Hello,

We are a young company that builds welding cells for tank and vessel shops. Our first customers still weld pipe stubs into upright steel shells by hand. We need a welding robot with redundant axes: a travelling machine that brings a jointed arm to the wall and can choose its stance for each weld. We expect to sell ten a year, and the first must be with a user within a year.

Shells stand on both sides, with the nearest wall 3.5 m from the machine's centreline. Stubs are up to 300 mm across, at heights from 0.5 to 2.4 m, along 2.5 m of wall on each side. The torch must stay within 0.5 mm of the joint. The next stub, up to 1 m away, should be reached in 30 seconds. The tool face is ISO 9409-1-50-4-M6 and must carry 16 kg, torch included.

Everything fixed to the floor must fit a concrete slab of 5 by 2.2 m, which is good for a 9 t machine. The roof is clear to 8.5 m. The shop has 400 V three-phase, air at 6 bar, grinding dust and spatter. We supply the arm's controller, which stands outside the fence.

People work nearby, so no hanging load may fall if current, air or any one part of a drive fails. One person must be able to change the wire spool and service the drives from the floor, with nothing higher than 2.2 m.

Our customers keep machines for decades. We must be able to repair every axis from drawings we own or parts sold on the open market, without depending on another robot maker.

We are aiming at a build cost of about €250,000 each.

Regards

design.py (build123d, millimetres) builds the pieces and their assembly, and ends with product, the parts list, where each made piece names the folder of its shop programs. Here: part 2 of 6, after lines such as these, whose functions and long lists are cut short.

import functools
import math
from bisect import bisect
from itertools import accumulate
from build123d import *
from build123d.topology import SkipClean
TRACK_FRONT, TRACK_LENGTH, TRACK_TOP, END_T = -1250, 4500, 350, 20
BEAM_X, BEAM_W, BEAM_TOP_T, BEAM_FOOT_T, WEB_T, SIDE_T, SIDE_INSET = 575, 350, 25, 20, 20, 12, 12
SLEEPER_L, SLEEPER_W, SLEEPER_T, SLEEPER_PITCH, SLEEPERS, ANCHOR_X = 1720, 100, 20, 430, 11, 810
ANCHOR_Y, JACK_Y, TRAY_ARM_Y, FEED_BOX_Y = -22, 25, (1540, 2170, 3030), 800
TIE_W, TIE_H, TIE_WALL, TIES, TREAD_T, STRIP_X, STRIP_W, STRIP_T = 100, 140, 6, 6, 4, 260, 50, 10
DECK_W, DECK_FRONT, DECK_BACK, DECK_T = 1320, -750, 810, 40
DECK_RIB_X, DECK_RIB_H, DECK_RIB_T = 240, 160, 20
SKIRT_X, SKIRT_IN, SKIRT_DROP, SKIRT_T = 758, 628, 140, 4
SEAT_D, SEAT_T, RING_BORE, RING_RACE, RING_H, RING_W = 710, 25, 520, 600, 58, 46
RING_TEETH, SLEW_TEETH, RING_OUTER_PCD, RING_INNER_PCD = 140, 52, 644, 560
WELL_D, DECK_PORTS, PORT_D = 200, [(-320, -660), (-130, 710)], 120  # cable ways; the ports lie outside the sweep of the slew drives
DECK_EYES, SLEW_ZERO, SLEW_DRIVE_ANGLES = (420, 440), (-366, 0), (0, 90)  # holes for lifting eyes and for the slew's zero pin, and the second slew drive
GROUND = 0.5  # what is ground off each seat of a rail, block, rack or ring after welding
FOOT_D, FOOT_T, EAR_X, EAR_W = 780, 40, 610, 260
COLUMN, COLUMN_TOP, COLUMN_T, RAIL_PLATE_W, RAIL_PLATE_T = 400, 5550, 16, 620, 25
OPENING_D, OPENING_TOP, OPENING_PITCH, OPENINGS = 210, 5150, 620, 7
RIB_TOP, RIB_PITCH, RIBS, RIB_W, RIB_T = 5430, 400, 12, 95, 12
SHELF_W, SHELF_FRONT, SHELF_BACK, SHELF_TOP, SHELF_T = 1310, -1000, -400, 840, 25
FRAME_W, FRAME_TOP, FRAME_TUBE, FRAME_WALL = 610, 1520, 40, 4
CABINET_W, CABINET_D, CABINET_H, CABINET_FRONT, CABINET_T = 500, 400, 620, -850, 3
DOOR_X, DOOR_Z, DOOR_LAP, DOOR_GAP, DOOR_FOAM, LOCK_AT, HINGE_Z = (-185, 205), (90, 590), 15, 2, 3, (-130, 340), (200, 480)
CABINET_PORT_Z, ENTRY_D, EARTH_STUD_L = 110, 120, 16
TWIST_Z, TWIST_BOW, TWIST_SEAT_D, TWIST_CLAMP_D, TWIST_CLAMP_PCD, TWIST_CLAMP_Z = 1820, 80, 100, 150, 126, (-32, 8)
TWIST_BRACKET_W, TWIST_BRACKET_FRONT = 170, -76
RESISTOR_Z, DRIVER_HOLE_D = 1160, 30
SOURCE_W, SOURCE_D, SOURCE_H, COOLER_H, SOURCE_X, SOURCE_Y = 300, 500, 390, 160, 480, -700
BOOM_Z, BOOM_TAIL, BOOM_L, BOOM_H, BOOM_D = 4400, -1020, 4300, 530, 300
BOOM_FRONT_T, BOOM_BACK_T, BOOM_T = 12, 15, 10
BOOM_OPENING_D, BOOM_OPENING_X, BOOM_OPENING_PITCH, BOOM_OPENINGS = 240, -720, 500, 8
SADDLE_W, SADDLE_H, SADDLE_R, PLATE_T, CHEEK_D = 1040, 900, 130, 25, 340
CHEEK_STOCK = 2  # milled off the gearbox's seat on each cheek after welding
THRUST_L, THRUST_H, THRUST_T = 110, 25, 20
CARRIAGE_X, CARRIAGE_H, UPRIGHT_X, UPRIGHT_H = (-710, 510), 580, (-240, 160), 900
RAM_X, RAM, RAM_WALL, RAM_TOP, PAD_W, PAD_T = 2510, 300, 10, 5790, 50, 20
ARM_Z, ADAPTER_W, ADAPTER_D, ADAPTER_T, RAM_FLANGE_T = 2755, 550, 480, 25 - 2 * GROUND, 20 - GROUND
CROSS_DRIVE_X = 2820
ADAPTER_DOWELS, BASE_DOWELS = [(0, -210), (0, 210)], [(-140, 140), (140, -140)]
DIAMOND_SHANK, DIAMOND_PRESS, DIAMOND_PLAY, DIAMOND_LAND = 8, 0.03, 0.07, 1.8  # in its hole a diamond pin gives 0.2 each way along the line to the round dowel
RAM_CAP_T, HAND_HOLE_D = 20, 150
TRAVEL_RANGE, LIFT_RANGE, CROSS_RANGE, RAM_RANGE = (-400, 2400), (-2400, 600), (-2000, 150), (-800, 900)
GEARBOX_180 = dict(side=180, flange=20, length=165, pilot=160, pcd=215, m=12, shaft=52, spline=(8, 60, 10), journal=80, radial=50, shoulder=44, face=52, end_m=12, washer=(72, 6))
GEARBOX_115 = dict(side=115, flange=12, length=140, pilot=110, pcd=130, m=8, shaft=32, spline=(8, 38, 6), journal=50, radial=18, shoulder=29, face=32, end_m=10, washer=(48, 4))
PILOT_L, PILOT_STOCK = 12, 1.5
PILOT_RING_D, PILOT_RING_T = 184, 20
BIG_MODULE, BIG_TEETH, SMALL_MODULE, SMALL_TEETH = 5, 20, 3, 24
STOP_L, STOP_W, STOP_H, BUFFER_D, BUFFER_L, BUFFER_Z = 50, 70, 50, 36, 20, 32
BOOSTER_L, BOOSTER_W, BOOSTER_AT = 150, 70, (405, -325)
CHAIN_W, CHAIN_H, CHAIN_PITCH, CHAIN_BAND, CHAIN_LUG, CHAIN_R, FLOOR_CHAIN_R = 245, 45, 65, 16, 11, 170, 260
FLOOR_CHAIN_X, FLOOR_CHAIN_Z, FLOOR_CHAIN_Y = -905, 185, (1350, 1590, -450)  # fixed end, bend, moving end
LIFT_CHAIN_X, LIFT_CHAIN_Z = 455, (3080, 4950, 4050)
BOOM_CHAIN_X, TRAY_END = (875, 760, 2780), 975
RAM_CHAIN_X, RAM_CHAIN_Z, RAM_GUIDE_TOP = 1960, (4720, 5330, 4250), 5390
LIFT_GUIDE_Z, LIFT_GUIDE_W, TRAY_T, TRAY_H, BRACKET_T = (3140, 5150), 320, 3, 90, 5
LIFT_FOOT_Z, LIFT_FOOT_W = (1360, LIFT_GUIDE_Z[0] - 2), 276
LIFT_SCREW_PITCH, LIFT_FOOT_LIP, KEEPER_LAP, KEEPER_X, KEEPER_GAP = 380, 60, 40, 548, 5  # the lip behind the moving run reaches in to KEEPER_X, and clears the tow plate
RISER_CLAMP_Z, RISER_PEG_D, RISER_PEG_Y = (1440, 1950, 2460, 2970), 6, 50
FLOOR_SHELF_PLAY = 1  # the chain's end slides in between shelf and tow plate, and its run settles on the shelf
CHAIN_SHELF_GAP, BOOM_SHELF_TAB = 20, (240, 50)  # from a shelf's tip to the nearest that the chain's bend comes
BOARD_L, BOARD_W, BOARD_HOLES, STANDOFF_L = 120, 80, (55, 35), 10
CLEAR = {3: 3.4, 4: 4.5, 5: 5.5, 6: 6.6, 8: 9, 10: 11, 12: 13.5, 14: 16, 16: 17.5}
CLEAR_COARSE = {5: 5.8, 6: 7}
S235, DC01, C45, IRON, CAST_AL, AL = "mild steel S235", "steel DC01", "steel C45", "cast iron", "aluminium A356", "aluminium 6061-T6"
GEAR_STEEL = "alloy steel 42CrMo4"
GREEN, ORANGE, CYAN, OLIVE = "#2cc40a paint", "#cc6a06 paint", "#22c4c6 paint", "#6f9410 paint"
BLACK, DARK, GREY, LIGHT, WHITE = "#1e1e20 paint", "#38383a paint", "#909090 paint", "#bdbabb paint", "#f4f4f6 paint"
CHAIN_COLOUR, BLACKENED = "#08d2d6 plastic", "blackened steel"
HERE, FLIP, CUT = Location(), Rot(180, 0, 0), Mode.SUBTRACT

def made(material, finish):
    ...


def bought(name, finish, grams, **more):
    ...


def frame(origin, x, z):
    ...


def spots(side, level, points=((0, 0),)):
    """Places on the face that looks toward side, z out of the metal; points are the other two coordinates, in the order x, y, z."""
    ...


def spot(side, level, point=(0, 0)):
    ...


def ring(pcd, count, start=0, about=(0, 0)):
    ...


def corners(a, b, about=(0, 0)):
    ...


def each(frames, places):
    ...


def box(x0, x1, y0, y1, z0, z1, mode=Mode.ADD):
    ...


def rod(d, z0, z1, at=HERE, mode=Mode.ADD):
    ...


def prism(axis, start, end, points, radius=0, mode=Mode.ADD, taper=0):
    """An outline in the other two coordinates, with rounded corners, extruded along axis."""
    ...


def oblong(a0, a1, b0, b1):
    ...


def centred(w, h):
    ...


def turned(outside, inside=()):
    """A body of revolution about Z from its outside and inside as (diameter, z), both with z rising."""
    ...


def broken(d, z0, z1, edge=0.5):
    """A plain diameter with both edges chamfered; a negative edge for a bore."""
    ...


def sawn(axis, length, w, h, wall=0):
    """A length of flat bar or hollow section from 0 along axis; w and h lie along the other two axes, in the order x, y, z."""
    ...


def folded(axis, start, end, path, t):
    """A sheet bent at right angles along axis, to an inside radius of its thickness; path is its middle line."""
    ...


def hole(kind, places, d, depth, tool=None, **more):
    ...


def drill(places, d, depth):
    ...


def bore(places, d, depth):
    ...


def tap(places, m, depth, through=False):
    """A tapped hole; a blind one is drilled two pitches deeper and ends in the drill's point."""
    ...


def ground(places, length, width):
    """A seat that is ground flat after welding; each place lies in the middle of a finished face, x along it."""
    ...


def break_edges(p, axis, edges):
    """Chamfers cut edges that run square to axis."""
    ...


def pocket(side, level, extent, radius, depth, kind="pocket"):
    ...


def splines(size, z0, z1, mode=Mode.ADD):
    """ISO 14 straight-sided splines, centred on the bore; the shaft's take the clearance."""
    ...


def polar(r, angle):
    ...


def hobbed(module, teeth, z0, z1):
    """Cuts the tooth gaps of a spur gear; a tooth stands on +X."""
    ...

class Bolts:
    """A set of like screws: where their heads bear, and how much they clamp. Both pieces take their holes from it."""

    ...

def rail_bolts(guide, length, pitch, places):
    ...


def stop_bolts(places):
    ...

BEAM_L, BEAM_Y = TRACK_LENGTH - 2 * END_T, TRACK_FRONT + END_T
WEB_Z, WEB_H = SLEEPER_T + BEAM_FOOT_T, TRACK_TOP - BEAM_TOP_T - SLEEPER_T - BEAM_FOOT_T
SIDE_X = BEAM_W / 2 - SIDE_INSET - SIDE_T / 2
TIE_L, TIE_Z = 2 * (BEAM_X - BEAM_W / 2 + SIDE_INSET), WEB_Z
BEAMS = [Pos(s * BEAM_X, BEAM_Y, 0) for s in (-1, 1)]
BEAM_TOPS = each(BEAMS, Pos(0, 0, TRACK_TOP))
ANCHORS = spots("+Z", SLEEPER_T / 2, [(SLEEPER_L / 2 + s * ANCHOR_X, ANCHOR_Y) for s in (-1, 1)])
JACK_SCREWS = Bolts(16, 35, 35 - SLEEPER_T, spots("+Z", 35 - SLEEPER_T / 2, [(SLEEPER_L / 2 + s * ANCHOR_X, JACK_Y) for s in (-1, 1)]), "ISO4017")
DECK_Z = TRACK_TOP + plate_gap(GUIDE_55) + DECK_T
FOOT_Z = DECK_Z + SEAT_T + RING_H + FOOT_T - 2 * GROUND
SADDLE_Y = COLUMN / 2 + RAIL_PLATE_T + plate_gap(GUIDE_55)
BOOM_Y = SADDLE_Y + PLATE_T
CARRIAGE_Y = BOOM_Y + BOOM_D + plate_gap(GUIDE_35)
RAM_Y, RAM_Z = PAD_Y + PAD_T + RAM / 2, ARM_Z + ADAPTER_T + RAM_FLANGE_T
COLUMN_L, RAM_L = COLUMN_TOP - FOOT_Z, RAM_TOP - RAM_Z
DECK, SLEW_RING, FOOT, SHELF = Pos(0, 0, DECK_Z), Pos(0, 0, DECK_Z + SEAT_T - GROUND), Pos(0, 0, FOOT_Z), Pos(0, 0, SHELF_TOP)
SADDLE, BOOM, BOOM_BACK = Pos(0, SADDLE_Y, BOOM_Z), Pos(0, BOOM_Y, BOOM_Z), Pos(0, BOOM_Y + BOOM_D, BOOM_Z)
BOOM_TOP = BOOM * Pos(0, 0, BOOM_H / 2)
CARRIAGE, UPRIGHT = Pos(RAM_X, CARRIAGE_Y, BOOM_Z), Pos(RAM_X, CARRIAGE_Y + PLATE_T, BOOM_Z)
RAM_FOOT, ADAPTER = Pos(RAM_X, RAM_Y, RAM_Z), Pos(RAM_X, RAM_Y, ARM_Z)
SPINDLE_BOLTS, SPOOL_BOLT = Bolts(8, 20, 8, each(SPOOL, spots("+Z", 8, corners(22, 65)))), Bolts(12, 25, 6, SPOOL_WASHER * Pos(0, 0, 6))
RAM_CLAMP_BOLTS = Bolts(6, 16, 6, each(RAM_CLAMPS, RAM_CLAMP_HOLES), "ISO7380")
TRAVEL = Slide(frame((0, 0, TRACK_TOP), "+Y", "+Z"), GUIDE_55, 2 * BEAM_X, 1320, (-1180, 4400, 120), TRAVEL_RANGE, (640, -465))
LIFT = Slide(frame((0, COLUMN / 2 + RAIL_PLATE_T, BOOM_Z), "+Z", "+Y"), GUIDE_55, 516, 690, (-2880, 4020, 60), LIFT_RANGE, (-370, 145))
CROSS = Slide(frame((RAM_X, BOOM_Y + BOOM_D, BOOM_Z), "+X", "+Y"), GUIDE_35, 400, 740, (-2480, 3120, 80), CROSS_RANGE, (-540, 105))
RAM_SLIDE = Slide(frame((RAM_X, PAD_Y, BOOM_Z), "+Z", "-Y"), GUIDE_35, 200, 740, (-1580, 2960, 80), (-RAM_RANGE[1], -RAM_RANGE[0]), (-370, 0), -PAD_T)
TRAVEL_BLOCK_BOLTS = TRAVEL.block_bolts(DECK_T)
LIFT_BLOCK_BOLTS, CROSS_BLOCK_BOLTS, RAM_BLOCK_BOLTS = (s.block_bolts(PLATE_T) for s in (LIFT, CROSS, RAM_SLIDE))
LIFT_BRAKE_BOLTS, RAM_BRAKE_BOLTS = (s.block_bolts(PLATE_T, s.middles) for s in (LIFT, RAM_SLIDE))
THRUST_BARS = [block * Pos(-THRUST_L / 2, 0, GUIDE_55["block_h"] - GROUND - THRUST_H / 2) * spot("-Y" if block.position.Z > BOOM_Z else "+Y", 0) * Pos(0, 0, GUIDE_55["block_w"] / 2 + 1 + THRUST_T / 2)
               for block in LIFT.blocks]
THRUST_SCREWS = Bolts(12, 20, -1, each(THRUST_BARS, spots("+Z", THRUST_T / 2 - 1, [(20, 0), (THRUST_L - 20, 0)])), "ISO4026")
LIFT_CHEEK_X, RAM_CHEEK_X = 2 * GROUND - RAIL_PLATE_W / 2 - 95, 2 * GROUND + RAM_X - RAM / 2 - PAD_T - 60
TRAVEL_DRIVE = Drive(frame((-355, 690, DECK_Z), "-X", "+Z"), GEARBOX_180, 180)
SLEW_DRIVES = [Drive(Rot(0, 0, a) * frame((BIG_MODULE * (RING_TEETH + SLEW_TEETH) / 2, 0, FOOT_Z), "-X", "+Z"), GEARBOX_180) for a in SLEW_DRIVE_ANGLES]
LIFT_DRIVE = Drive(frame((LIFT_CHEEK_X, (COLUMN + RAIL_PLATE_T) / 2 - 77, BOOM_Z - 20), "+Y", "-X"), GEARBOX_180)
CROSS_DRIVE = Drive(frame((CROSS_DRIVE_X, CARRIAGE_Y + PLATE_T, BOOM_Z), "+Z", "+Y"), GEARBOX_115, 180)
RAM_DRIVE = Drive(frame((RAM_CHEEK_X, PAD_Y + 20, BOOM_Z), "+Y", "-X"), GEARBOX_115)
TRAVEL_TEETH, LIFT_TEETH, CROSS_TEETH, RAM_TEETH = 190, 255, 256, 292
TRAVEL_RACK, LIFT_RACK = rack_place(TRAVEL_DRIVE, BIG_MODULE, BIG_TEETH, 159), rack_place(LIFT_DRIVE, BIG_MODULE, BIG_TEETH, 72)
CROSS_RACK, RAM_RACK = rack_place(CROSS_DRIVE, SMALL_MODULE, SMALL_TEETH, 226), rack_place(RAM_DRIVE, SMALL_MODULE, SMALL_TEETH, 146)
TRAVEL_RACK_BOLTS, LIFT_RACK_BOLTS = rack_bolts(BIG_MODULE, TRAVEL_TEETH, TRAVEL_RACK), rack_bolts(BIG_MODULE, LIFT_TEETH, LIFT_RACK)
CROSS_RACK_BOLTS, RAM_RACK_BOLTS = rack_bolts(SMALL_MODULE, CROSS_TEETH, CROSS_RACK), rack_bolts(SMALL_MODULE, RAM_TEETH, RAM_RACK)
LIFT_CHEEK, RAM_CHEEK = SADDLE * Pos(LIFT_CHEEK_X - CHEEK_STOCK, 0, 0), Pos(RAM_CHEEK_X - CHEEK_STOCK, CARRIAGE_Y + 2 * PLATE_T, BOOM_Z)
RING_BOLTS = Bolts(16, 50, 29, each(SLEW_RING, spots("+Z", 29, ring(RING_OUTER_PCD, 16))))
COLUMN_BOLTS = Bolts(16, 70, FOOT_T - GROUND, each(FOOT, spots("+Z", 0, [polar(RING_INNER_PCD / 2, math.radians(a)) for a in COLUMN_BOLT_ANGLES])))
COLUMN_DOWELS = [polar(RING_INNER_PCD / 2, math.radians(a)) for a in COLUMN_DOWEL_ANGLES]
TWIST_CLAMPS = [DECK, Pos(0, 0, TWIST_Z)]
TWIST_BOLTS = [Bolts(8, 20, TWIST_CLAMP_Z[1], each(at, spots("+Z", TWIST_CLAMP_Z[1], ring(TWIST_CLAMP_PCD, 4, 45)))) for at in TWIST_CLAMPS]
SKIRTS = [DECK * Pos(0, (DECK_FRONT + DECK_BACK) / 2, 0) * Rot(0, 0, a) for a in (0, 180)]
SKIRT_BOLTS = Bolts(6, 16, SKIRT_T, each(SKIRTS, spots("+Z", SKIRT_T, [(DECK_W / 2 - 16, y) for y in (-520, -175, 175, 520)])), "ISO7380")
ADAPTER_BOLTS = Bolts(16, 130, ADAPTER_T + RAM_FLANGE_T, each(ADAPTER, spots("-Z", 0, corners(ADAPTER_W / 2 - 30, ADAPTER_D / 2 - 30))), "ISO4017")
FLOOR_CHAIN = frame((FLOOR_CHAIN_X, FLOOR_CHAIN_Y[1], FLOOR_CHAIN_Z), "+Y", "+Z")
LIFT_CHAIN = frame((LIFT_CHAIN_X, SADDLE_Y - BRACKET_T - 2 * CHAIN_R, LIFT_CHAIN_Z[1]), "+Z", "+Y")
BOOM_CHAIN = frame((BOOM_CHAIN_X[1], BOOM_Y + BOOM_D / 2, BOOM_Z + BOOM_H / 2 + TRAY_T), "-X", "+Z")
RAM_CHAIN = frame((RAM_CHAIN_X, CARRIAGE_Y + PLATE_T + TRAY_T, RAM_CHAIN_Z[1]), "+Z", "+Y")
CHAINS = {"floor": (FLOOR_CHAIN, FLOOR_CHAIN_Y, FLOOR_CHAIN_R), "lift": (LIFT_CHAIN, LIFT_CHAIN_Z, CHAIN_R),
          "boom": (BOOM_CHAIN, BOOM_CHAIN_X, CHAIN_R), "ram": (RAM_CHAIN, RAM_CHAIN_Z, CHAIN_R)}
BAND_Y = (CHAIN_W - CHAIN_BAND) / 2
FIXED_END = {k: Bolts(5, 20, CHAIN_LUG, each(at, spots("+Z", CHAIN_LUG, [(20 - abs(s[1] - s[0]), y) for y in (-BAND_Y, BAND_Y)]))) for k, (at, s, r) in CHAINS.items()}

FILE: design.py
MOVING_END = {k: Bolts(5, 16, CHAIN_LUG, each(at, spots("-Z", 2 * r - CHAIN_LUG, [(20 - abs(s[1] - s[2]), y) for y in (-BAND_Y, BAND_Y)]))) for k, (at, s, r) in CHAINS.items()}
MOVING_END["boom"] = Bolts(5, 16, CHAIN_LUG, each(MOVING_END["boom"].places, Pos(0, 0, CHAIN_H - 2 * CHAIN_LUG) * FLIP))
TRAY_ARMS = [Pos(-BEAM_X - SIDE_X - SIDE_T / 2, y, FLOOR_CHAIN_Z - TRAY_T - FRAME_TUBE / 2) * Rot(0, 0, 180) for y in TRAY_ARM_Y]
FLOOR_TRAY_BOLTS = Bolts(4, 8, TRAY_T, [Pos(FLOOR_CHAIN_X + s * 132, a.position.Y, FLOOR_CHAIN_Z) for a in TRAY_ARMS for s in (-1, 1)], "ISO7380")
BOOM_TRAY_BOLTS = Bolts(6, 10, TRAY_T, each(BOOM_CHAIN, spots("+Z", 0, [(x, 0) for x in (40, 580, 1120, 1660)])), "ISO7380")
RAM_GUIDE_BOLTS = Bolts(6, 16, TRAY_T, each(RAM_CHAIN, spots("+Z", 0, corners(25, 90, (-690, 0)))), "ISO7380")
LIFT_GUIDE = Pos(RAIL_PLATE_W / 2, LIFT_CHAIN.position.Y, 0)
LIFT_GUIDE_BOLTS, LIFT_FOOT_BOLTS = (Bolts(6, 16, TRAY_T, spots("+X", RAIL_PLATE_W / 2 + TRAY_T, [((COLUMN + RAIL_PLATE_T) / 2, z) for z in heights]), "ISO7380")
                                     for heights in (range(LIFT_GUIDE_Z[0] + 55, LIFT_GUIDE_Z[1], LIFT_SCREW_PITCH), range(LIFT_FOOT_Z[0] + 130, LIFT_FOOT_Z[1], LIFT_SCREW_PITCH)))
RISER_CLAMPS = each(LIFT_CHAIN, [Pos(z - LIFT_CHAIN_Z[1], 0, 0) for z in RISER_CLAMP_Z])
RISER_CLAMP_HOLES = spots("+Z", CHAIN_LUG, [(0, -BAND_Y), (0, BAND_Y)])
RISER_PEGS = spots("+Z", 0, [(0, -RISER_PEG_Y), (0, RISER_PEG_Y)])
RISER_CLAMP_BOLTS = Bolts(5, 20, CHAIN_LUG, each(RISER_CLAMPS, RISER_CLAMP_HOLES))
# The links of the floor and boom chains that never reach the bend lie on a shelf that travels with them; each chain's fixed end is at the middle of that shelf tip's travel.
FLOOR_SHELF_TIP = FLOOR_CHAIN_Y[1] - TRAVEL_RANGE[1] / 2 - CHAIN_SHELF_GAP
BOOM_SHELF_TIP = BOOM_CHAIN_X[1] - CROSS_RANGE[0] / 2 + CHAIN_SHELF_GAP
BOOM_SHELF_Z = BOOM_H / 2 + TRAY_T + 2 * CHAIN_R - CHAIN_H
BOOM_SHELF_BOLTS = Bolts(6, 16, TRAY_T, each(UPRIGHT, spots("+Y", TRAY_T, [(RAM_CHAIN_X - RAM_X + s * 95, BOOM_SHELF_Z - 30) for s in (-1, 1)])), "ISO7380")
CHAIN_WALL = DECK * Pos(-SKIRT_X - SKIRT_T / 2, 0, 0)
CHAIN_WALL_BOLTS = Bolts(6, 16, SKIRT_T, each(CHAIN_WALL, spots("-X", -SKIRT_T, [(y, z) for y in (-380, 190, 760) for z in (-30, -95)])), "ISO7380")
BOOM_BRACKET_BOLTS = Bolts(8, 20, BRACKET_T, each(UPRIGHT, spots("-Y", -BRACKET_T, corners(25, 30, (0, 390)))))
RAM_BRACKET_BOLTS = Bolts(8, 16, BRACKET_T, spots("-X", RAM_X - RAM / 2 - BRACKET_T, corners(20, 30, (RAM_Y + 35, RAM_CHAIN_Z[2]))))
JUNCTIONS = {"track": frame((-BEAM_X - SIDE_X - SIDE_T / 2, FEED_BOX_Y, 185), "+Y", "-X"), "saddle": SADDLE * frame((-40, PLATE_T, -370), "+X", "+Y"),
             "carriage": CARRIAGE * frame((-600, PLATE_T, -215), "+X", "+Y")}
BOX_SIZES = {"track": (300, 160, 90), "saddle": (160, 100, 70), "carriage": (160, 100, 70)}
JUNCTION_BOLTS = {k: Bolts(6, 16, 6, each(at, spots("+Z", 6, [(s * (BOX_SIZES[k][0] / 2 + 10), 0) for s in (-1, 1)])), "ISO7380") for k, at in JUNCTIONS.items()}
BOOSTER = SADDLE * spot("+Y", PLATE_T, BOOSTER_AT)
BOOSTER_BOLTS = Bolts(6, 16, 6, each(BOOSTER, spots("+Z", 6, ring(BOOSTER_L + 20, 2))), "ISO7380")

CABINET = Pos(0, CABINET_FRONT, SHELF_TOP)
CABINET_BACK = CABINET * spot("-Y", CABINET_D - CABINET_T)
CABINET_BOLTS = Bolts(8, 20, CABINET_T, each(CABINET, spots("+Z", CABINET_T, corners(140, 90, (0, 150)))))
AMPLIFIERS = each(CABINET_BACK, [Pos(60 * k - 140, 470, 0) for k in range(6)])
SUPPLY, *SWITCHGEAR = each(CABINET_BACK, [Pos(x, 272, 0) for x in (-138, -88, -41, 15, 67, 114, 162)])
SUPPLY_BREAKER, SOURCE_BREAKER, BREAKER, *CONTACTORS, SAFETY_RELAY = SWITCHGEAR
CABINET_BOARD = CABINET_BACK * Pos(127, 150, STANDOFF_L - CABINET_T)
DEVICE_BOLTS = Bolts(4, 10, 3, [p for places, y in ((AMPLIFIERS, 88), (SUPPLY, 68), (SWITCHGEAR, 53)) for p in each(places, spots("+Z", 3, [(0, -y), (0, y)]))])
RESISTOR = spot("-Y", -COLUMN / 2, (0, RESISTOR_Z))
RESISTOR_BOLTS = Bolts(6, 16, 3, each(RESISTOR, spots("+Z", 3, [(-160, 0), (160, 0)])), "ISO7380")
DOOR_FACE = DOOR_GAP + CABINET_T
HINGE_LEAVES = ((-28, DOOR_FACE + 3), (20, 3))
HINGES = each(CABINET, spots("-Y", 0, [(DOOR_X[1] + 5, z) for z in HINGE_Z]))
HINGE_DOOR_BOLTS, HINGE_FRAME_BOLTS = (Bolts(3, 6, 3, each(HINGES, spots("+Z", z, [(x, -18), (x, 18)]))) for x, z in HINGE_LEAVES)
LOCK = CABINET * spot("-Y", -DOOR_FACE, LOCK_AT)
CAM_BOLT = Bolts(6, 10, 2, LOCK * spot("-Z", -22), "ISO7380")
GROMMET, CLAMP = CABINET * spot("+Y", CABINET_D, (0, CABINET_PORT_Z)), SHELF * Pos(0, -COLUMN / 2 - 18, 0)
CLAMP_BOLTS = Bolts(8, 25, 10, each(CLAMP, spots("+Z", 10, [(-73, 0), (73, 0)])))
EARTH_STUDS = {"cabinet": CABINET_BACK * Pos(-120, 140, 0), "door": CABINET * spot("+Y", -DOOR_GAP, (150, 140)), "column": SHELF * Pos(-140, -330, 0),
               "track": JUNCTIONS["track"] * Pos(-220, 0, 0), "tray": FLOOR_CHAIN * spot("-Z", -TRAY_T, (FLOOR_CHAIN_Y[0] - FLOOR_CHAIN_Y[1] - 20, -90))}
STOP_BUTTON = CABINET * spot("+X", CABINET_W / 2, (150, 540))
SOURCE, COOLER = (SHELF * Pos(s * SOURCE_X, SOURCE_Y, 0) for s in (-1, 1))
SOURCE_BOLTS = Bolts(8, 35, SHELF_T, each([SOURCE, COOLER], spots("-Z", -SHELF_T, corners(110, 190))), "ISO7380")
FRAME_X, FRAME_H = (FRAME_W - FRAME_TUBE) / 2, FRAME_TOP - SHELF_TOP - FRAME_TUBE
STAY_ANGLE, STAY_RUN = 52, 470
STAY_L = STAY_RUN / math.cos(math.radians(STAY_ANGLE))


def within(bolts, origin, reach):
    """Those of the screws that lie near origin."""
    return Bolts(bolts.m, bolts.length, bolts.grip, [p for p in bolts.places if abs(p.position.X - origin.position.X) < reach])


# Track, deck, column, boom, carriage and ram are welded, stress relieved and straightened; then their seats are cut, and drilled last.
# The flat seats are ground on the slideway grinder, and the gearboxes' seats are cut true to them on the portal mill
# Cut edges that have no chamfer drawn are dressed 0.2 to 0.5 by hand before painting
# ======== Track ========
@made(S235, DARK)
def make_sleeper():
    with BuildPart() as p:
        sawn("X", SLEEPER_L, SLEEPER_W, SLEEPER_T)
        drill(ANCHORS, CLEAR[16], SLEEPER_T)
        JACK_SCREWS.tap(through=SLEEPER_T)
    return p.part


@bought("wedge anchor M16 with nut and washer, drawn down to the floor", "zinc steel", 150)
def make_anchor():
    with BuildPart() as p:
        turned([(16, -SLEEPER_T), (16, 0), (40, 0), (40, 4), (16, 4), (16, 27), (14, 28)])
        prism("Z", 4, 19, ring(27.7, 6))
    return p.part


@made(S235, "#d5d5ec paint")
def make_beam_foot():
    with BuildPart() as p:
        box(-BEAM_W / 2, BEAM_W / 2, 0, BEAM_L, 0, BEAM_FOOT_T)
        break_edges(p, "Z", p.edges().filter_by(Axis.Y))
    return p.part


@made(S235, "#55556a paint")
def make_beam_web():
    with BuildPart() as p:
        box(-WEB_T / 2, WEB_T / 2, 0, BEAM_L, 0, WEB_H)
    return p.part


def beam_side(junction):
    with BuildPart() as p:
        box(-SIDE_T / 2, SIDE_T / 2, 0, BEAM_L, 0, WEB_H)
        if junction:
            JUNCTION_BOLTS["track"].tap(BEAMS[0] * Pos(-SIDE_X, 0, WEB_Z), through=SIDE_T)
    return p.part


@made(S235, CYAN)
def make_beam_side():
    return beam_side(False)


@made(S235, CYAN)
def make_feed_side():
    return beam_side(True)


def beam_top(place, stops):
    with BuildPart() as p:
        box(-BEAM_W / 2, BEAM_W / 2, 0, BEAM_L, -BEAM_TOP_T, 0)
        break_edges(p, "Z", p.edges().filter_by(Axis.Y))
        TRAVEL.rail_seats(place, [TRAVEL.rails[not stops]])
        within(TRAVEL.rail_bolts, place, BEAM_W).tap(place, through=BEAM_TOP_T)
        if stops:
            TRAVEL.stop_bolts.tap(place)
    return p.part


@made(S235, CYAN)
def make_left_beam_top():
    return beam_top(BEAM_TOPS[0], False)


@made(S235, CYAN)
def make_right_beam_top():
    return beam_top(BEAM_TOPS[1], True)


@made(S235, CYAN)
def make_track_end():
    half, inner = BEAM_X + BEAM_W / 2, SIDE_X - SIDE_T / 2
    with BuildPart() as p:
        box(-half, half, 0, END_T, 0, TRACK_TOP)
        prism("Y", 0, END_T, oblong(BEAM_W - half, half - BEAM_W, WEB_Z, 2 * TRACK_TOP), 10, CUT)
        for x in (-BEAM_X, BEAM_X):
            prism("Y", 0, END_T, oblong(x - inner, x + inner, WEB_Z, WEB_Z + WEB_H - 10), 10, CUT)
        break_edges(p, "Y", p.faces().filter_by(Axis.Y).edges())
    return p.part


@made(S235, LIGHT)
def make_cross_tie():
    with BuildPart() as p:
        sawn("X", TIE_L, TIE_W, TIE_H, TIE_WALL)
        drill(spot("-Z", -TIE_H / 2, (TIE_L / 2, 0)), 9, TIE_WALL)
    return p.part


@made(S235, LIGHT)
def make_tread_plate():
    with BuildPart() as p:
        box(1 - TIE_L / 2, TIE_L / 2 - 1, 0, BEAM_L, 0, TREAD_T)
    return p.part


@made(S235, LIGHT)
def make_tread_strip():
    with BuildPart() as p:
        sawn("Y", BEAM_L, STRIP_W, STRIP_T)
    return p.part


def rack_pad(bolts, place, module, teeth, w, t):
    length = round(teeth * math.pi * module)
    with BuildPart() as p:
        sawn("X", length, w, t)
        ground(Pos(length / 2, 0, t / 2 - GROUND), length + 2, w + 2)
        bolts.tap(place, through=t)
    return p.part


TRAVEL_PAD, CROSS_PAD, RAM_PAD = TRAVEL_RACK * Pos(0, -27, GROUND - 12.5), CROSS_RACK * Pos(0, -16, GROUND - PAD_T / 2), RAM_RACK * Pos(0, -16, GROUND - PAD_T / 2)


@made(S235, CYAN)
def make_travel_rack_pad():
    return rack_pad(TRAVEL_RACK_BOLTS, TRAVEL_PAD, BIG_MODULE, TRAVEL_TEETH, 35, 25)


@made(S235, CYAN)
def make_tray_arm():
    with BuildPart() as p:
        sawn("X", 320, FRAME_TUBE, FRAME_TUBE, FRAME_WALL)
        tap(FLOOR_TRAY_BOLTS.seen_from(TRAY_ARMS[0], TRAY_T)[:2], FLOOR_TRAY_BOLTS.m, FRAME_WALL, True)
    return p.part


def tray(name, start, end, width, bolts, notch=0, holes=CLEAR, carries=None):
    half = width / 2
    with BuildPart() as p:
        folded("X", start, end, [(-half, TRAY_H), (-half, -TRAY_T / 2), (half, -TRAY_T / 2), (half, TRAY_H)], TRAY_T)
        if notch:
            prism("Z", -TRAY_T, 0, oblong(start - notch, start + notch, -105, 105), 10, CUT)  # cable way
        bolts.clear(CHAINS[name][0], sizes=holes)
        if carries:
            carries.clear(CHAINS[name][0], sizes=CLEAR_COARSE)
        FIXED_END[name].through(CHAINS[name][0], TRAY_T, holes)
        break_edges(p, "Z", p.edges().filter_by(Axis.X).group_by(Axis.Z)[-1])
    return p.part


@made(DC01, LIGHT)
def make_floor_tray():
    return tray("floor", FLOOR_CHAIN_Y[0] - FLOOR_CHAIN_Y[1] - 50, TRACK_FRONT + TRACK_LENGTH - FLOOR_CHAIN_Y[1], 305, FLOOR_TRAY_BOLTS)


# ======== Deck ========
def drive_holes(drive, origin, t):
    drive.bolts.tap(origin, through=t)
    if drive.size is GEARBOX_180:
        drive.hood_bolts.tap(origin)


def drive_seat(drive, origin, t):
    """The bored seat takes the tooth force from the gearbox's pilot."""
    rod(drive.size["pilot"] - 2 * PILOT_STOCK, -t, 0, origin.inverse() * drive.at, CUT)
    bore(origin.inverse() * drive.at, drive.size["pilot"], PILOT_L + 1)
    drive_holes(drive, origin, t)


def slide_seat(slide, bolts, origin, t, length):
    slide.block_seats(origin, length)
    bolts.clear(origin)
    slide.striker_bolts.tap(origin)
    tap(each(origin.inverse(), slide.sensor_holes), 18, t, True)


@made(S235, BLACK)
def make_deck():
    with BuildPart() as p:
        prism("Z", -DECK_T, 0, oblong(-DECK_W / 2, DECK_W / 2, DECK_FRONT, DECK_BACK), 10)
        rod(TWIST_SEAT_D, -DECK_T, 0, mode=CUT)
        rod(PORT_D, -DECK_T, 0, spots("+Z", 0, DECK_PORTS), CUT)
        rod(PILOT_RING_D, -DECK_T, 0, DECK.inverse() * TRAVEL_DRIVE.at, CUT)
        drive_holes(TRAVEL_DRIVE, DECK, DECK_T)
        slide_seat(TRAVEL, TRAVEL_BLOCK_BOLTS, DECK, DECK_T, 2 * DECK_BACK + 2)
        tap(spots("+Z", 0, corners(*DECK_EYES)), 16, DECK_T, True)
        hole("ream", spot("+Z", 0, SLEW_ZERO), 12, DECK_T)
        SKIRT_BOLTS.tap(DECK)
        TWIST_BOLTS[0].tap(DECK)
    return p.part


@made(S235, BLACK)
def make_pilot_ring():
    """The travel gearbox's seat. It is welded into the deck from below, and ground after"""
    with BuildPart() as p:
        rod(PILOT_RING_D, -PILOT_RING_T, 0)
        rod(GEARBOX_180["pilot"], -PILOT_RING_T, 0, mode=CUT)
    return p.part


@made(S235, BLACK)
def make_deck_rib():
    with BuildPart() as p:
        prism("X", -DECK_RIB_T / 2, DECK_RIB_T / 2, [(-640, 0), (-640, -20), (-300, -DECK_RIB_H), (300, -DECK_RIB_H), (640, -20), (640, 0)])
    return p.part


@made(S235, BLACK)
def make_ring_seat():
    with BuildPart() as p:
        rod(SEAT_D, 0, SEAT_T)
        rod(RING_BORE, 0, SEAT_T, mode=CUT)
        ground(Pos(0, 0, SEAT_T - GROUND), SEAT_D + 2, SEAT_D + 2)
        RING_BOLTS.tap(DECK, through=SEAT_T)
    return p.part


def skirt(place, wall):
    half = (DECK_BACK - DECK_FRONT) / 2
    with BuildPart() as p:
        folded("Y", -half, half, [(SKIRT_IN, SKIRT_T / 2), (SKIRT_X, SKIRT_T / 2), (SKIRT_X, -SKIRT_DROP)], SKIRT_T)
        within(SKIRT_BOLTS, place * Pos(SKIRT_IN, 0, 0), 100).clear(place)
        if wall:
            CHAIN_WALL_BOLTS.through(place, SKIRT_T)
        break_edges(p, "Z", p.edges().filter_by(Axis.Y).group_by(Axis.Z)[0] + p.edges().filter_by(Axis.Y).group_by(Axis.X)[0])
    return p.part


@made(S235, BLACK)
def make_right_skirt():
    return skirt(SKIRTS[0], False)


@made(S235, BLACK)
def make_left_skirt():
    return skirt(SKIRTS[1], True)


WALL_TOP = FLOOR_CHAIN_Z + 2 * FLOOR_CHAIN_R - DECK_Z


@made(S235, BLACK)
def make_chain_wall():
    with BuildPart() as p:
        folded("Y", FLOOR_CHAIN_Y[2], 1600, [(-SKIRT_T / 2, -SKIRT_DROP), (-SKIRT_T / 2, WALL_TOP - SKIRT_T / 2), (60, WALL_TOP - SKIRT_T / 2)], SKIRT_T)
        CHAIN_WALL_BOLTS.clear(CHAIN_WALL)
        break_edges(p, "Z", p.edges().filter_by(Axis.Y).group_by(Axis.Z)[0] + p.edges().filter_by(Axis.Y).group_by(Axis.X)[-1])
    return p.part


@made(S235, BLACK)
def make_floor_chain_shelf():
    x, z = -1.5 * SKIRT_T, WALL_TOP - CHAIN_H - FLOOR_SHELF_PLAY - SKIRT_T / 2
    with BuildPart() as p:
        folded("Y", FLOOR_CHAIN_Y[2] + 90, FLOOR_SHELF_TIP, [(x, z - 60), (x, z), (FLOOR_CHAIN_X - CHAIN_W / 2 - CHAIN_WALL.position.X, z)], SKIRT_T)
        break_edges(p, "Z", p.edges().filter_by(Axis.Y).group_by(Axis.Z)[0] + p.edges().filter_by(Axis.Y).group_by(Axis.X)[0])
    return p.part


TOW_PLATE = CHAIN_WALL * Pos(0, FLOOR_CHAIN_Y[2], WALL_TOP)


@made(S235, CYAN)
def make_tow_plate():
    with BuildPart() as p:
        prism("Z", 0, BRACKET_T, oblong(-275, 45, 0, 70), 4)
        MOVING_END["floor"].tap(TOW_PLATE, through=BRACKET_T)
    return p.part

# ======== Column ========
@made(S235, GREEN)
def make_column_foot():
    with BuildPart() as p:
        rod(FOOT_D, -FOOT_T, 0)
        prism("Z", -FOOT_T, 0, oblong(0, EAR_X, -EAR_W / 2, EAR_W / 2), 20)
        prism("Z", -FOOT_T, 0, oblong(-EAR_W / 2, EAR_W / 2, 0, EAR_X), 20)
        rod(WELL_D, -FOOT_T, 0, mode=CUT)
        ground(spot("-Z", GROUND - FOOT_T), RING_RACE + 10, RING_RACE + 10)
        for drive in SLEW_DRIVES:
            drive_seat(drive, FOOT, FOOT_T)
        hole("ream", spots("+Z", 0, [*COLUMN_DOWELS, SLEW_ZERO]), 12, FOOT_T)
        COLUMN_BOLTS.clear(FOOT)
    return p.part


COLUMN_OPENINGS = spots("+Y", 0, [(0, OPENING_TOP - FOOT_Z - k * OPENING_PITCH) for k in range(OPENINGS)])
TWIST_LIFT = (OPENING_TOP - TWIST_Z) % OPENING_PITCH  # from the bundle's upper clamp to the opening that it goes in by


@made(S235, GREEN)
def make_column_front():
    with BuildPart() as p:
        box(-COLUMN / 2, COLUMN / 2, -COLUMN / 2, COLUMN_T - COLUMN / 2, 0, COLUMN_L)
        rod(OPENING_D, -COLUMN, 0, COLUMN_OPENINGS, CUT)
        rod(ENTRY_D, -COLUMN, 0, spot("+Y", 0, (0, SHELF_TOP + CABINET_PORT_Z - FOOT_Z)), CUT)  # cable way
        break_edges(p, "Y", p.edges().filter_by(Axis.Z).group_by(Axis.Y)[0])
        RESISTOR_BOLTS.tap(FOOT, through=COLUMN_T)
    return p.part


@made(S235, GREEN)
def make_column_side():
    with BuildPart() as p:
        box(-COLUMN_T / 2, COLUMN_T / 2, COLUMN_T - COLUMN / 2, COLUMN / 2, 0, COLUMN_L)
    return p.part


@made(S235, GREEN)
def make_rail_plate():
    with BuildPart() as p:
        box(-RAIL_PLATE_W / 2, RAIL_PLATE_W / 2, COLUMN / 2, COLUMN / 2 + RAIL_PLATE_T, 0, COLUMN_L)
        rod(OPENING_D, 0, COLUMN, COLUMN_OPENINGS, CUT)
        break_edges(p, "Y", p.faces().filter_by(Axis.Y).edges())
        LIFT.rail_seats(FOOT)
        ground(FOOT.inverse() * LIFT_RACK * Pos(LIFT_TEETH * math.pi * BIG_MODULE / 2, -27, 0), LIFT.length + 40, RAIL_PLATE_T)
        LIFT.rail_bolts.tap(FOOT, through=RAIL_PLATE_T)
        for bolts in (LIFT.stop_bolts, LIFT_RACK_BOLTS, LIFT_GUIDE_BOLTS, LIFT_FOOT_BOLTS):
            bolts.tap(FOOT)
    return p.part


@made(S235, GREEN)
def make_twist_bracket():
    """Holds the upper clamp of the slew's bundle on the column's axis, a hand's reach below an opening"""
    with BuildPart() as p:
        prism("Z", -RIB_T, 0, oblong(-TWIST_BRACKET_W / 2, TWIST_BRACKET_W / 2, TWIST_BRACKET_FRONT, COLUMN / 2), 5)
        rod(TWIST_SEAT_D, -RIB_T, 0, mode=CUT)
        TWIST_BOLTS[1].tap(TWIST_CLAMPS[1], through=RIB_T)
    return p.part


def gusset(a, b, t):
    """A triangle on x and y with blunt tips and its corner cut away for the weld."""
    with BuildPart() as p:
        prism("Z", -t / 2, t / 2, [(20, 0), (a, 0), (a, 20), (20, b), (0, b), (0, 20)])
    return p.part


@made(S235, GREEN)
def make_column_rib():
    return gusset(RIB_W, COLUMN - 10, RIB_T)


@made(S235, GREEN)
def make_foot_gusset():
    return gusset(130, 200, COLUMN_T)


@made(S235, OLIVE)
def make_shelf():
    with BuildPart() as p:
        prism("Z", -SHELF_T, 0, oblong(-SHELF_W / 2, SHELF_W / 2, SHELF_FRONT, SHELF_BACK), 10)
        box(-COLUMN / 2 + 20, COLUMN / 2 - 20, SHELF_BACK, -COLUMN / 2, -SHELF_T, 0)
        rod(DRIVER_HOLE_D, -SHELF_T, 0, [Pos(b.position.X, b.position.Y) for b in COLUMN_BOLTS.places if b.position.Y < -COLUMN / 2], CUT)  # over the column's screws
        break_edges(p, "Z", [e for f in p.faces().filter_by(Axis.Z) for e in f.outer_wire().edges()])
        CABINET_BOLTS.tap(SHELF, through=SHELF_T)
        CLAMP_BOLTS.tap(SHELF, through=SHELF_T)
        SOURCE_BOLTS.clear(SHELF)
    return p.part


def frame_tube(length):
    with BuildPart() as p:
        sawn("X", length, FRAME_TUBE, FRAME_TUBE, FRAME_WALL)
        drill(spot("+Y", FRAME_TUBE / 2, (length / 2, 0)), 4.5, FRAME_WALL)  # vent
    return p.part


@made(S235, LIGHT)
def make_frame_bar():
    return frame_tube(FRAME_W)


@made(S235, LIGHT)
def make_frame_post():
    return frame_tube(FRAME_H)


@made(S235, LIGHT)
def make_frame_tie():
    return frame_tube(-SHELF_BACK - COLUMN / 2)


@made(S235, LIGHT)
def make_frame_stay():
    with BuildPart() as p:
        prism("X", -FRAME_TUBE, STAY_L + FRAME_TUBE, centred(FRAME_TUBE, FRAME_TUBE), 2 * FRAME_WALL)
        prism("X", -FRAME_TUBE, STAY_L + FRAME_TUBE, centred(FRAME_TUBE - 2 * FRAME_WALL, FRAME_TUBE - 2 * FRAME_WALL), FRAME_WALL, CUT)
        c, s = polar(1, math.radians(STAY_ANGLE))
        split(bisect_by=Plane((0, 0, 0), z_dir=(s, 0, c)))
        split(bisect_by=Plane((STAY_L, 0, 0), z_dir=(-c, 0, s)))
    return p.part


@made(DC01, GREY)
def make_cabinet_shell():
    x, y = (CABINET_W - CABINET_T) / 2, CABINET_D - CABINET_T / 2
    with BuildPart() as p:
        folded("Z", CABINET_T, CABINET_H - CABINET_T, [(-x, CABINET_T), (-x, y), (x, y), (x, CABINET_T)], CABINET_T)
        rod(ENTRY_D, -CABINET_T, 0, CABINET.inverse() * GROMMET, CUT)
        rod(22.4, -CABINET_T, 0, CABINET.inverse() * STOP_BUTTON, CUT)
        DEVICE_BOLTS.through(CABINET, CABINET_T)
        hole("ream", each(CABINET.inverse() * CABINET_BOARD, spots("+Z", CABINET_T - STANDOFF_L, corners(*BOARD_HOLES))), 4.2, CABINET_T)
    return p.part


def cabinet_end(floor):
    with BuildPart() as p:
        prism("Z", 0, CABINET_T, oblong(-CABINET_W / 2, CABINET_W / 2, 0, CABINET_D), 2)
        if floor:
            CABINET_BOLTS.clear(CABINET)
    return p.part


@made(DC01, GREY)
def make_cabinet_floor():
    return cabinet_end(True)


@made(DC01, GREY)
def make_cabinet_roof():
    return cabinet_end(False)


@made(DC01, GREY)
def make_cabinet_front():
    with BuildPart() as p:
        box(-CABINET_W / 2, CABINET_W / 2, 0, CABINET_T, CABINET_T, CABINET_H - CABINET_T)
        prism("Y", 0, CABINET_T, oblong(DOOR_X[0] + DOOR_LAP, DOOR_X[1] - DOOR_LAP, DOOR_Z[0] + DOOR_LAP, DOOR_Z[1] - DOOR_LAP), 6, CUT)
        HINGE_FRAME_BOLTS.tap(CABINET, through=CABINET_T)
    return p.part


@made(DC01, GREY)
def make_cabinet_door():
    with BuildPart() as p:
        prism("Y", -DOOR_FACE, -DOOR_GAP, oblong(*DOOR_X, *DOOR_Z), 8)
        rod(22.4, -CABINET_T, 0, CABINET.inverse() * LOCK, CUT)
        HINGE_DOOR_BOLTS.tap(CABINET, through=CABINET_T)
    return p.part


@bought("self-adhesive foam strip 10 x 3, closed-cell EPDM", "black foam", 8, material="foam")
def make_door_gasket():
    with BuildPart() as p:
        for inset, mode in ((2.5, Mode.ADD), (12.5, CUT)):
            prism("Y", -DOOR_FOAM, 0, oblong(DOOR_X[0] + inset, DOOR_X[1] - inset, DOOR_Z[0] + inset, DOOR_Z[1] - inset), 6, mode)
    return p.part


# Foot, keeper and guide are one channel round the lift chain: its front wall backs the fixed run, and its rear lip the moving run.
CHANNEL_FRONT, CHANNEL_REAR = -TRAY_T / 2, SADDLE_Y + KEEPER_GAP + TRAY_T / 2 - LIFT_GUIDE.position.Y
CHANNEL_LEG = [(TRAY_T / 2, COLUMN / 2 + RAIL_PLATE_T - LIFT_GUIDE.position.Y), (TRAY_T / 2, CHANNEL_FRONT)]
CHANNEL_TIP = (KEEPER_X - LIFT_GUIDE.position.X, CHANNEL_REAR)


def driver_holes(bolts, x):
    """In the channel's outer wall at x, in line with its screws"""
    rod(DRIVER_HOLE_D, -TRAY_T, TRAY_T, spots("+X", x, [(b.position.Y, b.position.Z) for b in bolts.seen_from(LIFT_GUIDE)]), CUT)


def free_edges(p, *tips):
    return [e for e in p.edges().filter_by(Axis.Z) if any(math.dist((e.center().X, e.center().Y), tip) < TRAY_T for tip in tips)]


@made(DC01, WHITE)
def make_lift_chain_guide():
    x = LIFT_GUIDE_W - TRAY_T / 2
    with BuildPart() as p:
        folded("Z", *LIFT_GUIDE_Z, [*CHANNEL_LEG, (x, CHANNEL_FRONT), (x, CHANNEL_REAR), CHANNEL_TIP], TRAY_T)
        LIFT_GUIDE_BOLTS.clear(LIFT_GUIDE, sizes=CLEAR_COARSE)
        driver_holes(LIFT_GUIDE_BOLTS, x)
        break_edges(p, "Y", free_edges(p, CHANNEL_LEG[0], CHANNEL_TIP))
    return p.part


@made(DC01, CYAN)
def make_lift_chain_foot():
    """The lines rise in it on clamps, and the chain's fixed end stands on its top."""
    x = LIFT_FOOT_W - TRAY_T / 2
    with BuildPart() as p:
        folded("Z", *LIFT_FOOT_Z, [*CHANNEL_LEG, (x, CHANNEL_FRONT), (x, LIFT_FOOT_LIP)], TRAY_T)
        LIFT_FOOT_BOLTS.clear(LIFT_GUIDE, sizes=CLEAR_COARSE)
        for bolts in (FIXED_END["lift"], RISER_CLAMP_BOLTS):
            bolts.through(LIFT_GUIDE, TRAY_T)
        drill(each(LIFT_GUIDE.inverse(), each(RISER_CLAMPS, RISER_PEGS)), CLEAR_COARSE[RISER_PEG_D], TRAY_T)
        break_edges(p, "Y", free_edges(p, CHANNEL_LEG[0], (x, LIFT_FOOT_LIP)))
    return p.part


@made(DC01, CYAN)
def make_lift_chain_keeper():
    """Stitch-welded to the foot's lip: in one piece the channel would be too deep for the brake"""
    x = LIFT_FOOT_W + TRAY_T / 2
    with BuildPart() as p:
        folded("Z", *LIFT_FOOT_Z, [(x, LIFT_FOOT_LIP - KEEPER_LAP), (x, CHANNEL_REAR), CHANNEL_TIP], TRAY_T)
        driver_holes(LIFT_FOOT_BOLTS, x)
        break_edges(p, "Y", free_edges(p, (x, LIFT_FOOT_LIP - KEEPER_LAP), CHANNEL_TIP))
    return p.part


# ======== Saddle and boom ========
BOOM_INLET = (LIFT_CHAIN_X - 120, LIFT_CHAIN_X + 130, 122, 178)
LIFT_TOW = SADDLE * Pos(LIFT_CHAIN_X, 0, LIFT_CHAIN_Z[2] - BOOM_Z)


@made(S235, ORANGE)
def make_saddle():
    with BuildPart() as p:
        prism("Y", 0, PLATE_T, centred(SADDLE_W, SADDLE_H), SADDLE_R)
        slide_seat(LIFT, LIFT_BLOCK_BOLTS, SADDLE, PLATE_T, SADDLE_H + 2)
        LIFT_BRAKE_BOLTS.clear(SADDLE)
        JUNCTION_BOLTS["saddle"].tap(SADDLE)
        BOOSTER_BOLTS.tap(SADDLE)
        tips = MOVING_END["lift"].seen_from(SADDLE, CHAIN_LUG + BRACKET_T)
        drill(min(tips, key=lambda tip: tip.position.X), CLEAR[6], PLATE_T)  # room for the tip of the chain's screw
    return p.part


@made(S235, ORANGE)
def make_lift_tow_plate():
    with BuildPart() as p:
        prism("Y", -BRACKET_T, 0, oblong(-124, 124, 0, 60), 4)
        MOVING_END["lift"].tap(LIFT_TOW, through=BRACKET_T)
    return p.part


@made(S235, ORANGE)
def make_thrust_bar():
    """Its set screws bear on the side of a lift block and pass the boom's moment into it"""
    with BuildPart() as p:
        sawn("X", THRUST_L, THRUST_H, THRUST_T)
        tap(THRUST_SCREWS.seen_from(THRUST_BARS[0], THRUST_SCREWS.grip)[:2], THRUST_SCREWS.m, THRUST_T, True)
    return p.part


@made(S235, ORANGE)
def make_saddle_cheek():
    with BuildPart() as p:
        box(0, PLATE_T, -CHEEK_D, 0, 10 - SADDLE_H / 2, SADDLE_H / 2 - 10)
        _, y, z = (LIFT_CHEEK.inverse() * LIFT_DRIVE.at).position
        pocket("-X", 0, (-CHEEK_D - 30, y + 110, z - 125, z + 125), 25, CHEEK_STOCK)
        drive_seat(LIFT_DRIVE, LIFT_CHEEK, PLATE_T - CHEEK_STOCK)
    return p.part


@made(S235, ORANGE)
def make_saddle_gusset():
    return gusset(SADDLE_W / 2 + LIFT_CHEEK_X - 5, CHEEK_D - 10, RIB_T)


@made(S235, ORANGE)
def make_boom_front():
    with BuildPart() as p:
        box(BOOM_TAIL, BOOM_TAIL + BOOM_L, 0, BOOM_FRONT_T, -BOOM_H / 2, BOOM_H / 2)
        rod(BOOM_OPENING_D, 0, BOOM_FRONT_T, spots("+Y", 0, [(BOOM_OPENING_X + k * BOOM_OPENING_PITCH, 0) for k in range(BOOM_OPENINGS)]), CUT)
        break_edges(p, "Y", p.faces().sort_by(Axis.Y)[0].outer_wire().edges())
    return p.part


@made(S235, ORANGE)
def make_boom_back():
    with BuildPart() as p:
        box(BOOM_TAIL, BOOM_TAIL + BOOM_L, -BOOM_BACK_T, 0, -BOOM_H / 2, BOOM_H / 2)
        rod(45, -BOOM_BACK_T, 0, spot("+Y", 0, (CROSS_DRIVE_X, 0)), CUT)
        rod(HAND_HOLE_D, -BOOM_BACK_T, 0, spots("+Y", 0, [(m.position.X, 0) for m in LIFT.middles]), CUT)  # to the rail brakes' screws
        break_edges(p, "Y", p.faces().sort_by(Axis.Y)[-1].outer_wire().edges())
        CROSS.rail_seats(BOOM_BACK)
        for bolts in (CROSS.rail_bolts, CROSS.stop_bolts):
            bolts.tap(BOOM_BACK, through=BOOM_BACK_T)
    return p.part


def boom_chord(top):
    with BuildPart() as p:
        box(BOOM_TAIL, BOOM_TAIL + BOOM_L, BOOM_FRONT_T, BOOM_D - BOOM_BACK_T, -BOOM_T, 0)
        way = (BOOM_CHAIN_X[0] + 5, BOOM_CHAIN_X[0] + 125, 45, BOOM_D - 45) if top else BOOM_INLET
        prism("Z", -BOOM_T, 0, oblong(*way), 25, CUT)  # cable way
        if top:
            BOOM_TRAY_BOLTS.tap(BOOM_TOP, through=BOOM_T)
            tap(FIXED_END["boom"].seen_from(BOOM_TOP, CHAIN_LUG + TRAY_T), FIXED_END["boom"].m, BOOM_T, True)
    return p.part


@made(S235, ORANGE)
def make_boom_top():
    return boom_chord(True)


@made(S235, ORANGE)
def make_boom_bottom():
    return boom_chord(False)


@made(S235, ORANGE)
def make_boom_diaphragm():
    with BuildPart() as p:
        box(-BOOM_T / 2, BOOM_T / 2, BOOM_FRONT_T, BOOM_D - BOOM_BACK_T, BOOM_T - BOOM_H / 2, BOOM_H / 2 - BOOM_T)
    return p.part


@made(S235, ORANGE)
def make_cross_rack_pad():
    return rack_pad(CROSS_RACK_BOLTS, CROSS_PAD, SMALL_MODULE, CROSS_TEETH, 20, PAD_T)


@made(DC01, WHITE)
def make_boom_tray():
    return tray("boom", BOOM_CHAIN_X[1] - TRAY_END, BOOM_CHAIN_X[1] - BOOM_TAIL, 265, BOOM_TRAY_BOLTS, TRAY_END - BOOM_CHAIN_X[0] - 5, CLEAR_COARSE)


# ======== Carriage and ram ========
@made(S235, GREEN)
def make_carriage_plate():
    with BuildPart() as p:
        prism("Y", 0, PLATE_T, oblong(*CARRIAGE_X, -CARRIAGE_H / 2, CARRIAGE_H / 2), 5)
        drive_seat(CROSS_DRIVE, CARRIAGE, PLATE_T)
        slide_seat(CROSS, CROSS_BLOCK_BOLTS, CARRIAGE, PLATE_T, 2 - 2 * CARRIAGE_X[0])
        drill(RAM_BRAKE_BOLTS.seen_from(CARRIAGE, -PLATE_T), 16, PLATE_T)
        RAM_GUIDE_BOLTS.tap(CARRIAGE)
        JUNCTION_BOLTS["carriage"].tap(CARRIAGE)
    return p.part


@made(S235, GREEN)
def make_carriage_upright():
    with BuildPart() as p:
        prism("Y", 0, PLATE_T, oblong(*UPRIGHT_X, -UPRIGHT_H / 2, UPRIGHT_H / 2), 5)
        slide_seat(RAM_SLIDE, RAM_BLOCK_BOLTS, UPRIGHT, PLATE_T, UPRIGHT_H + 2)
        RAM_BRAKE_BOLTS.clear(UPRIGHT)
        BOOM_BRACKET_BOLTS.tap(UPRIGHT, through=PLATE_T)
    return p.part


@made(S235, GREEN)
def make_carriage_cheek():
    with BuildPart() as p:
        prism("X", 0, PLATE_T, [(0, -160), (145, -85), (145, 85), (0, 160)])
        pocket("-X", 0, (14, 175, -180, 180), 25, CHEEK_STOCK)
        drive_seat(RAM_DRIVE, RAM_CHEEK, PLATE_T - CHEEK_STOCK)
    return p.part


@made(S235, BLACK)
def make_boom_chain_bracket():
    """The shelf that tows and carries the chain's upper run. Its leg stands on the carriage, and a tab near its tip on the ram chain's guide"""
    z, y, (tab_w, tab_h) = BOOM_SHELF_Z - BRACKET_T / 2, -BRACKET_T / 2, BOOM_SHELF_TAB
    tip, tab, end = BOOM_SHELF_TIP - RAM_X, RAM_CHAIN_X - RAM_X, BOOM_CHAIN_X[2] - RAM_X
    with BuildPart() as p:
        folded("X", tip, end, [(y, 340), (y, z), (BOOM_Y + 20 - CARRIAGE_Y - PLATE_T, z)], BRACKET_T)
        for x0, x1 in ((tip, tab - tab_w / 2), (tab + tab_w / 2, -50), (50, end)):
            box(x0, x1, -100, 10, 0, 900, CUT)
        box(tip, -50, -100, 10, 0, BOOM_SHELF_Z - tab_h, CUT)
        BOOM_SHELF_BOLTS.through(UPRIGHT, BRACKET_T, CLEAR_COARSE)
        BOOM_BRACKET_BOLTS.clear(UPRIGHT)
        MOVING_END["boom"].tap(UPRIGHT, through=BRACKET_T)
        break_edges(p, "Z", p.faces().filter_by(Axis.Z).edges().filter_by(GeomType.LINE).filter_by(lambda e: e.center().Y < -CHAIN_W / 2))
    return p.part


@made(DC01, WHITE)
def make_ram_chain_guide():
    return tray("ram", -740, RAM_GUIDE_TOP - RAM_CHAIN_Z[1], 265, RAM_GUIDE_BOLTS, carries=BOOM_SHELF_BOLTS)


@made(S235, BLACK)
def make_ram_tube():
    with BuildPart() as p:
        sawn("Z", RAM_L - RAM_CAP_T, RAM, RAM, RAM_WALL)
        for bolts in (RAM_SLIDE.stop_bolts, RAM_BRACKET_BOLTS, SPINDLE_BOLTS, RAM_CLAMP_BOLTS):
            bolts.tap(RAM_FOOT, through=RAM_WALL)
    return p.part


@made(S235, BLACK)
def make_ram_cap():
    with BuildPart() as p:
        prism("Z", 0, RAM_CAP_T, centred(RAM - RAM_WALL, RAM - RAM_WALL), 15)
        tap(spot("+Z", RAM_CAP_T), 20, RAM_CAP_T, True)  # for a lifting eye
    return p.part


RAIL_PADS = each(RAM_SLIDE.rails, Pos(0, 0, GROUND - PAD_T / 2))


@made(S235, BLACK)
def make_ram_rail_pad():
    with BuildPart() as p:
        sawn("X", RAM_SLIDE.length, PAD_W, PAD_T)
        ground(Pos(RAM_SLIDE.length / 2, 0, PAD_T / 2 - GROUND), RAM_SLIDE.length + 2, PAD_W + 2)
        within(RAM_SLIDE.rail_bolts, RAIL_PADS[0], PAD_W).tap(RAIL_PADS[0], through=PAD_T)
    return p.part


@made(S235, BLACK)
def make_ram_rack_pad():
    return rack_pad(RAM_RACK_BOLTS, RAM_PAD, SMALL_MODULE, RAM_TEETH, 20, PAD_T)


@made(S235, BLACK)
def make_ram_flange():
    with BuildPart() as p:
        prism("Z", -RAM_FLANGE_T - GROUND, 0, centred(ADAPTER_W, ADAPTER_D), 20)
        ground(spot("-Z", -RAM_FLANGE_T), ADAPTER_W + 2, ADAPTER_D + 2)
        hole("ream", spots("-Z", -RAM_FLANGE_T, ADAPTER_DOWELS), 12, RAM_FLANGE_T)
        rod(PORT_D, -RAM_FLANGE_T, 0, mode=CUT)  # vent
        ADAPTER_BOLTS.clear(RAM_FOOT, down=ADAPTER_T)
    return p.part


@made(S235, BLACK)
def make_ram_gusset():
    return gusset(110, 90, RIB_T)


@made(S235, BLACK)
def make_arm_adapter():
    with BuildPart() as p:
        prism("Z", -GROUND, ADAPTER_T + GROUND, centred(ADAPTER_W, ADAPTER_D), 20)
        ground([spot("-Z", 0), spot("+Z", ADAPTER_T)], ADAPTER_W + 2, ADAPTER_D + 2)
        for d, above, below in zip((12, DIAMOND_SHANK), ADAPTER_DOWELS, BASE_DOWELS):
            hole("ream", [spot("+Z", ADAPTER_T, above), FLIP * spot("+Z", 0, below)], d, ADAPTER_T)
        ADAPTER_BOLTS.clear(ADAPTER, depth=ADAPTER_T)
        FOOT_BOLTS.tap(ADAPTER, through=ADAPTER_T)
    return p.part


RAM_BRACKET = Pos(RAM_X - RAM / 2, RAM_CHAIN.position.Y + 2 * CHAIN_R, RAM_CHAIN_Z[2])


@made(S235, BLACK)
def make_ram_chain_bracket():
    t = BRACKET_T / 2
    with BuildPart() as p:
        folded("Z", -50, 50, [(-t, -100), (-t, t), (RAM_CHAIN_X - 130 - RAM_BRACKET.position.X, t)], BRACKET_T)
        RAM_BRACKET_BOLTS.clear(RAM_BRACKET)
        MOVING_END["ram"].tap(RAM_BRACKET, through=BRACKET_T)
    return p.part


# ======== Pieces that the carrier's axes share ========
def pinion(size, module, teeth):
    with BuildPart() as p:
        turned(broken(module * (teeth + 2), 0, size["face"], 1), broken(size["shaft"], 0, size["face"], -1))
        hobbed(module, teeth, 0, size["face"])
        splines(size, 0, size["face"], CUT)
    return p.part


@made(GEAR_STEEL, BLACKENED)
def make_large_pinion():
    return pinion(GEARBOX_180, BIG_MODULE, BIG_TEETH)


@made(GEAR_STEEL, BLACKENED)
def make_slew_pinion():
    return pinion(GEARBOX_180, BIG_MODULE, SLEW_TEETH)

@made(GEAR_STEEL, BLACKENED)
def make_small_pinion():
    return pinion(GEARBOX_115, SMALL_MODULE, SMALL_TEETH)


def end_washer(size):
    d, t = size["washer"]
    with BuildPart() as p:
        rod(d, 0, t)
        rod(CLEAR[size["end_m"]], 0, t, mode=CUT)
    return p.part


@made(S235, BLACKENED)
def make_large_end_washer():
    return end_washer(GEARBOX_180)


@made(S235, BLACKENED)
def make_small_end_washer():
    return end_washer(GEARBOX_115)


@made(S235, BLACKENED)
def make_stop_block():
    with BuildPart() as p:
        box(-STOP_L / 2, STOP_L / 2, -STOP_W / 2, STOP_W / 2, 0, STOP_H)
        stop_bolts(HERE).clear(sunk=STOP_H - stop_bolts(HERE).grip)
        tap(spot("+X", STOP_L / 2, (0, BUFFER_Z)), 8, 15)
    return p.part


@made("PA12", "#707070 paint")
def make_drive_hood():
    with BuildPart() as p:
        prism("Z", 0, 335, centred(192, 192), 10)
        fillet(p.faces().sort_by(Axis.Z)[-1].edges(), 4)
        prism("Z", 0, 6, centred(40, 236), 8)
        prism("Z", 0, 332, centred(186, 186), 7, CUT)
        rod(26, 80, 100, spot("+X", 0, (0, GEARBOX_180["length"] + 0.71 * AXIS_MOTOR_L)), CUT)
        TRAVEL_DRIVE.hood_bolts.clear(TRAVEL_DRIVE.hood)
    return p.part


@made("FR4", "green plastic")
def make_brake_board():
    with BuildPart() as p:
        box(-BOARD_L / 2, BOARD_L / 2, -BOARD_W / 2, BOARD_W / 2, 0, 1.6)
        rod(3.2, 0, 1.6, spots("+Z", 0, corners(*BOARD_HOLES)), CUT)
    return p.part


def board_bolts(place):
    return Bolts(3, 6, 1.6, each(place, spots("+Z", 1.6, corners(*BOARD_HOLES))))


# ======== Carrier: bought units ========
def rail(slide):
    g = slide.guide
    w, h = g["w"] / 2, g["h"]
    side = [(w, 0), (w, 0.3 * h), (0.72 * w, 0.45 * h), (0.72 * w, 0.6 * h), (w, 0.75 * h), (w, h - 2), (w - 2, h)]
    with BuildPart() as p:
        prism("X", 0, slide.length, side + [(-y, z) for y, z in side[::-1]])
        rail_bolts(g, slide.length, slide.pitch, HERE).clear(sunk=h - g["grip"])
    return p.part
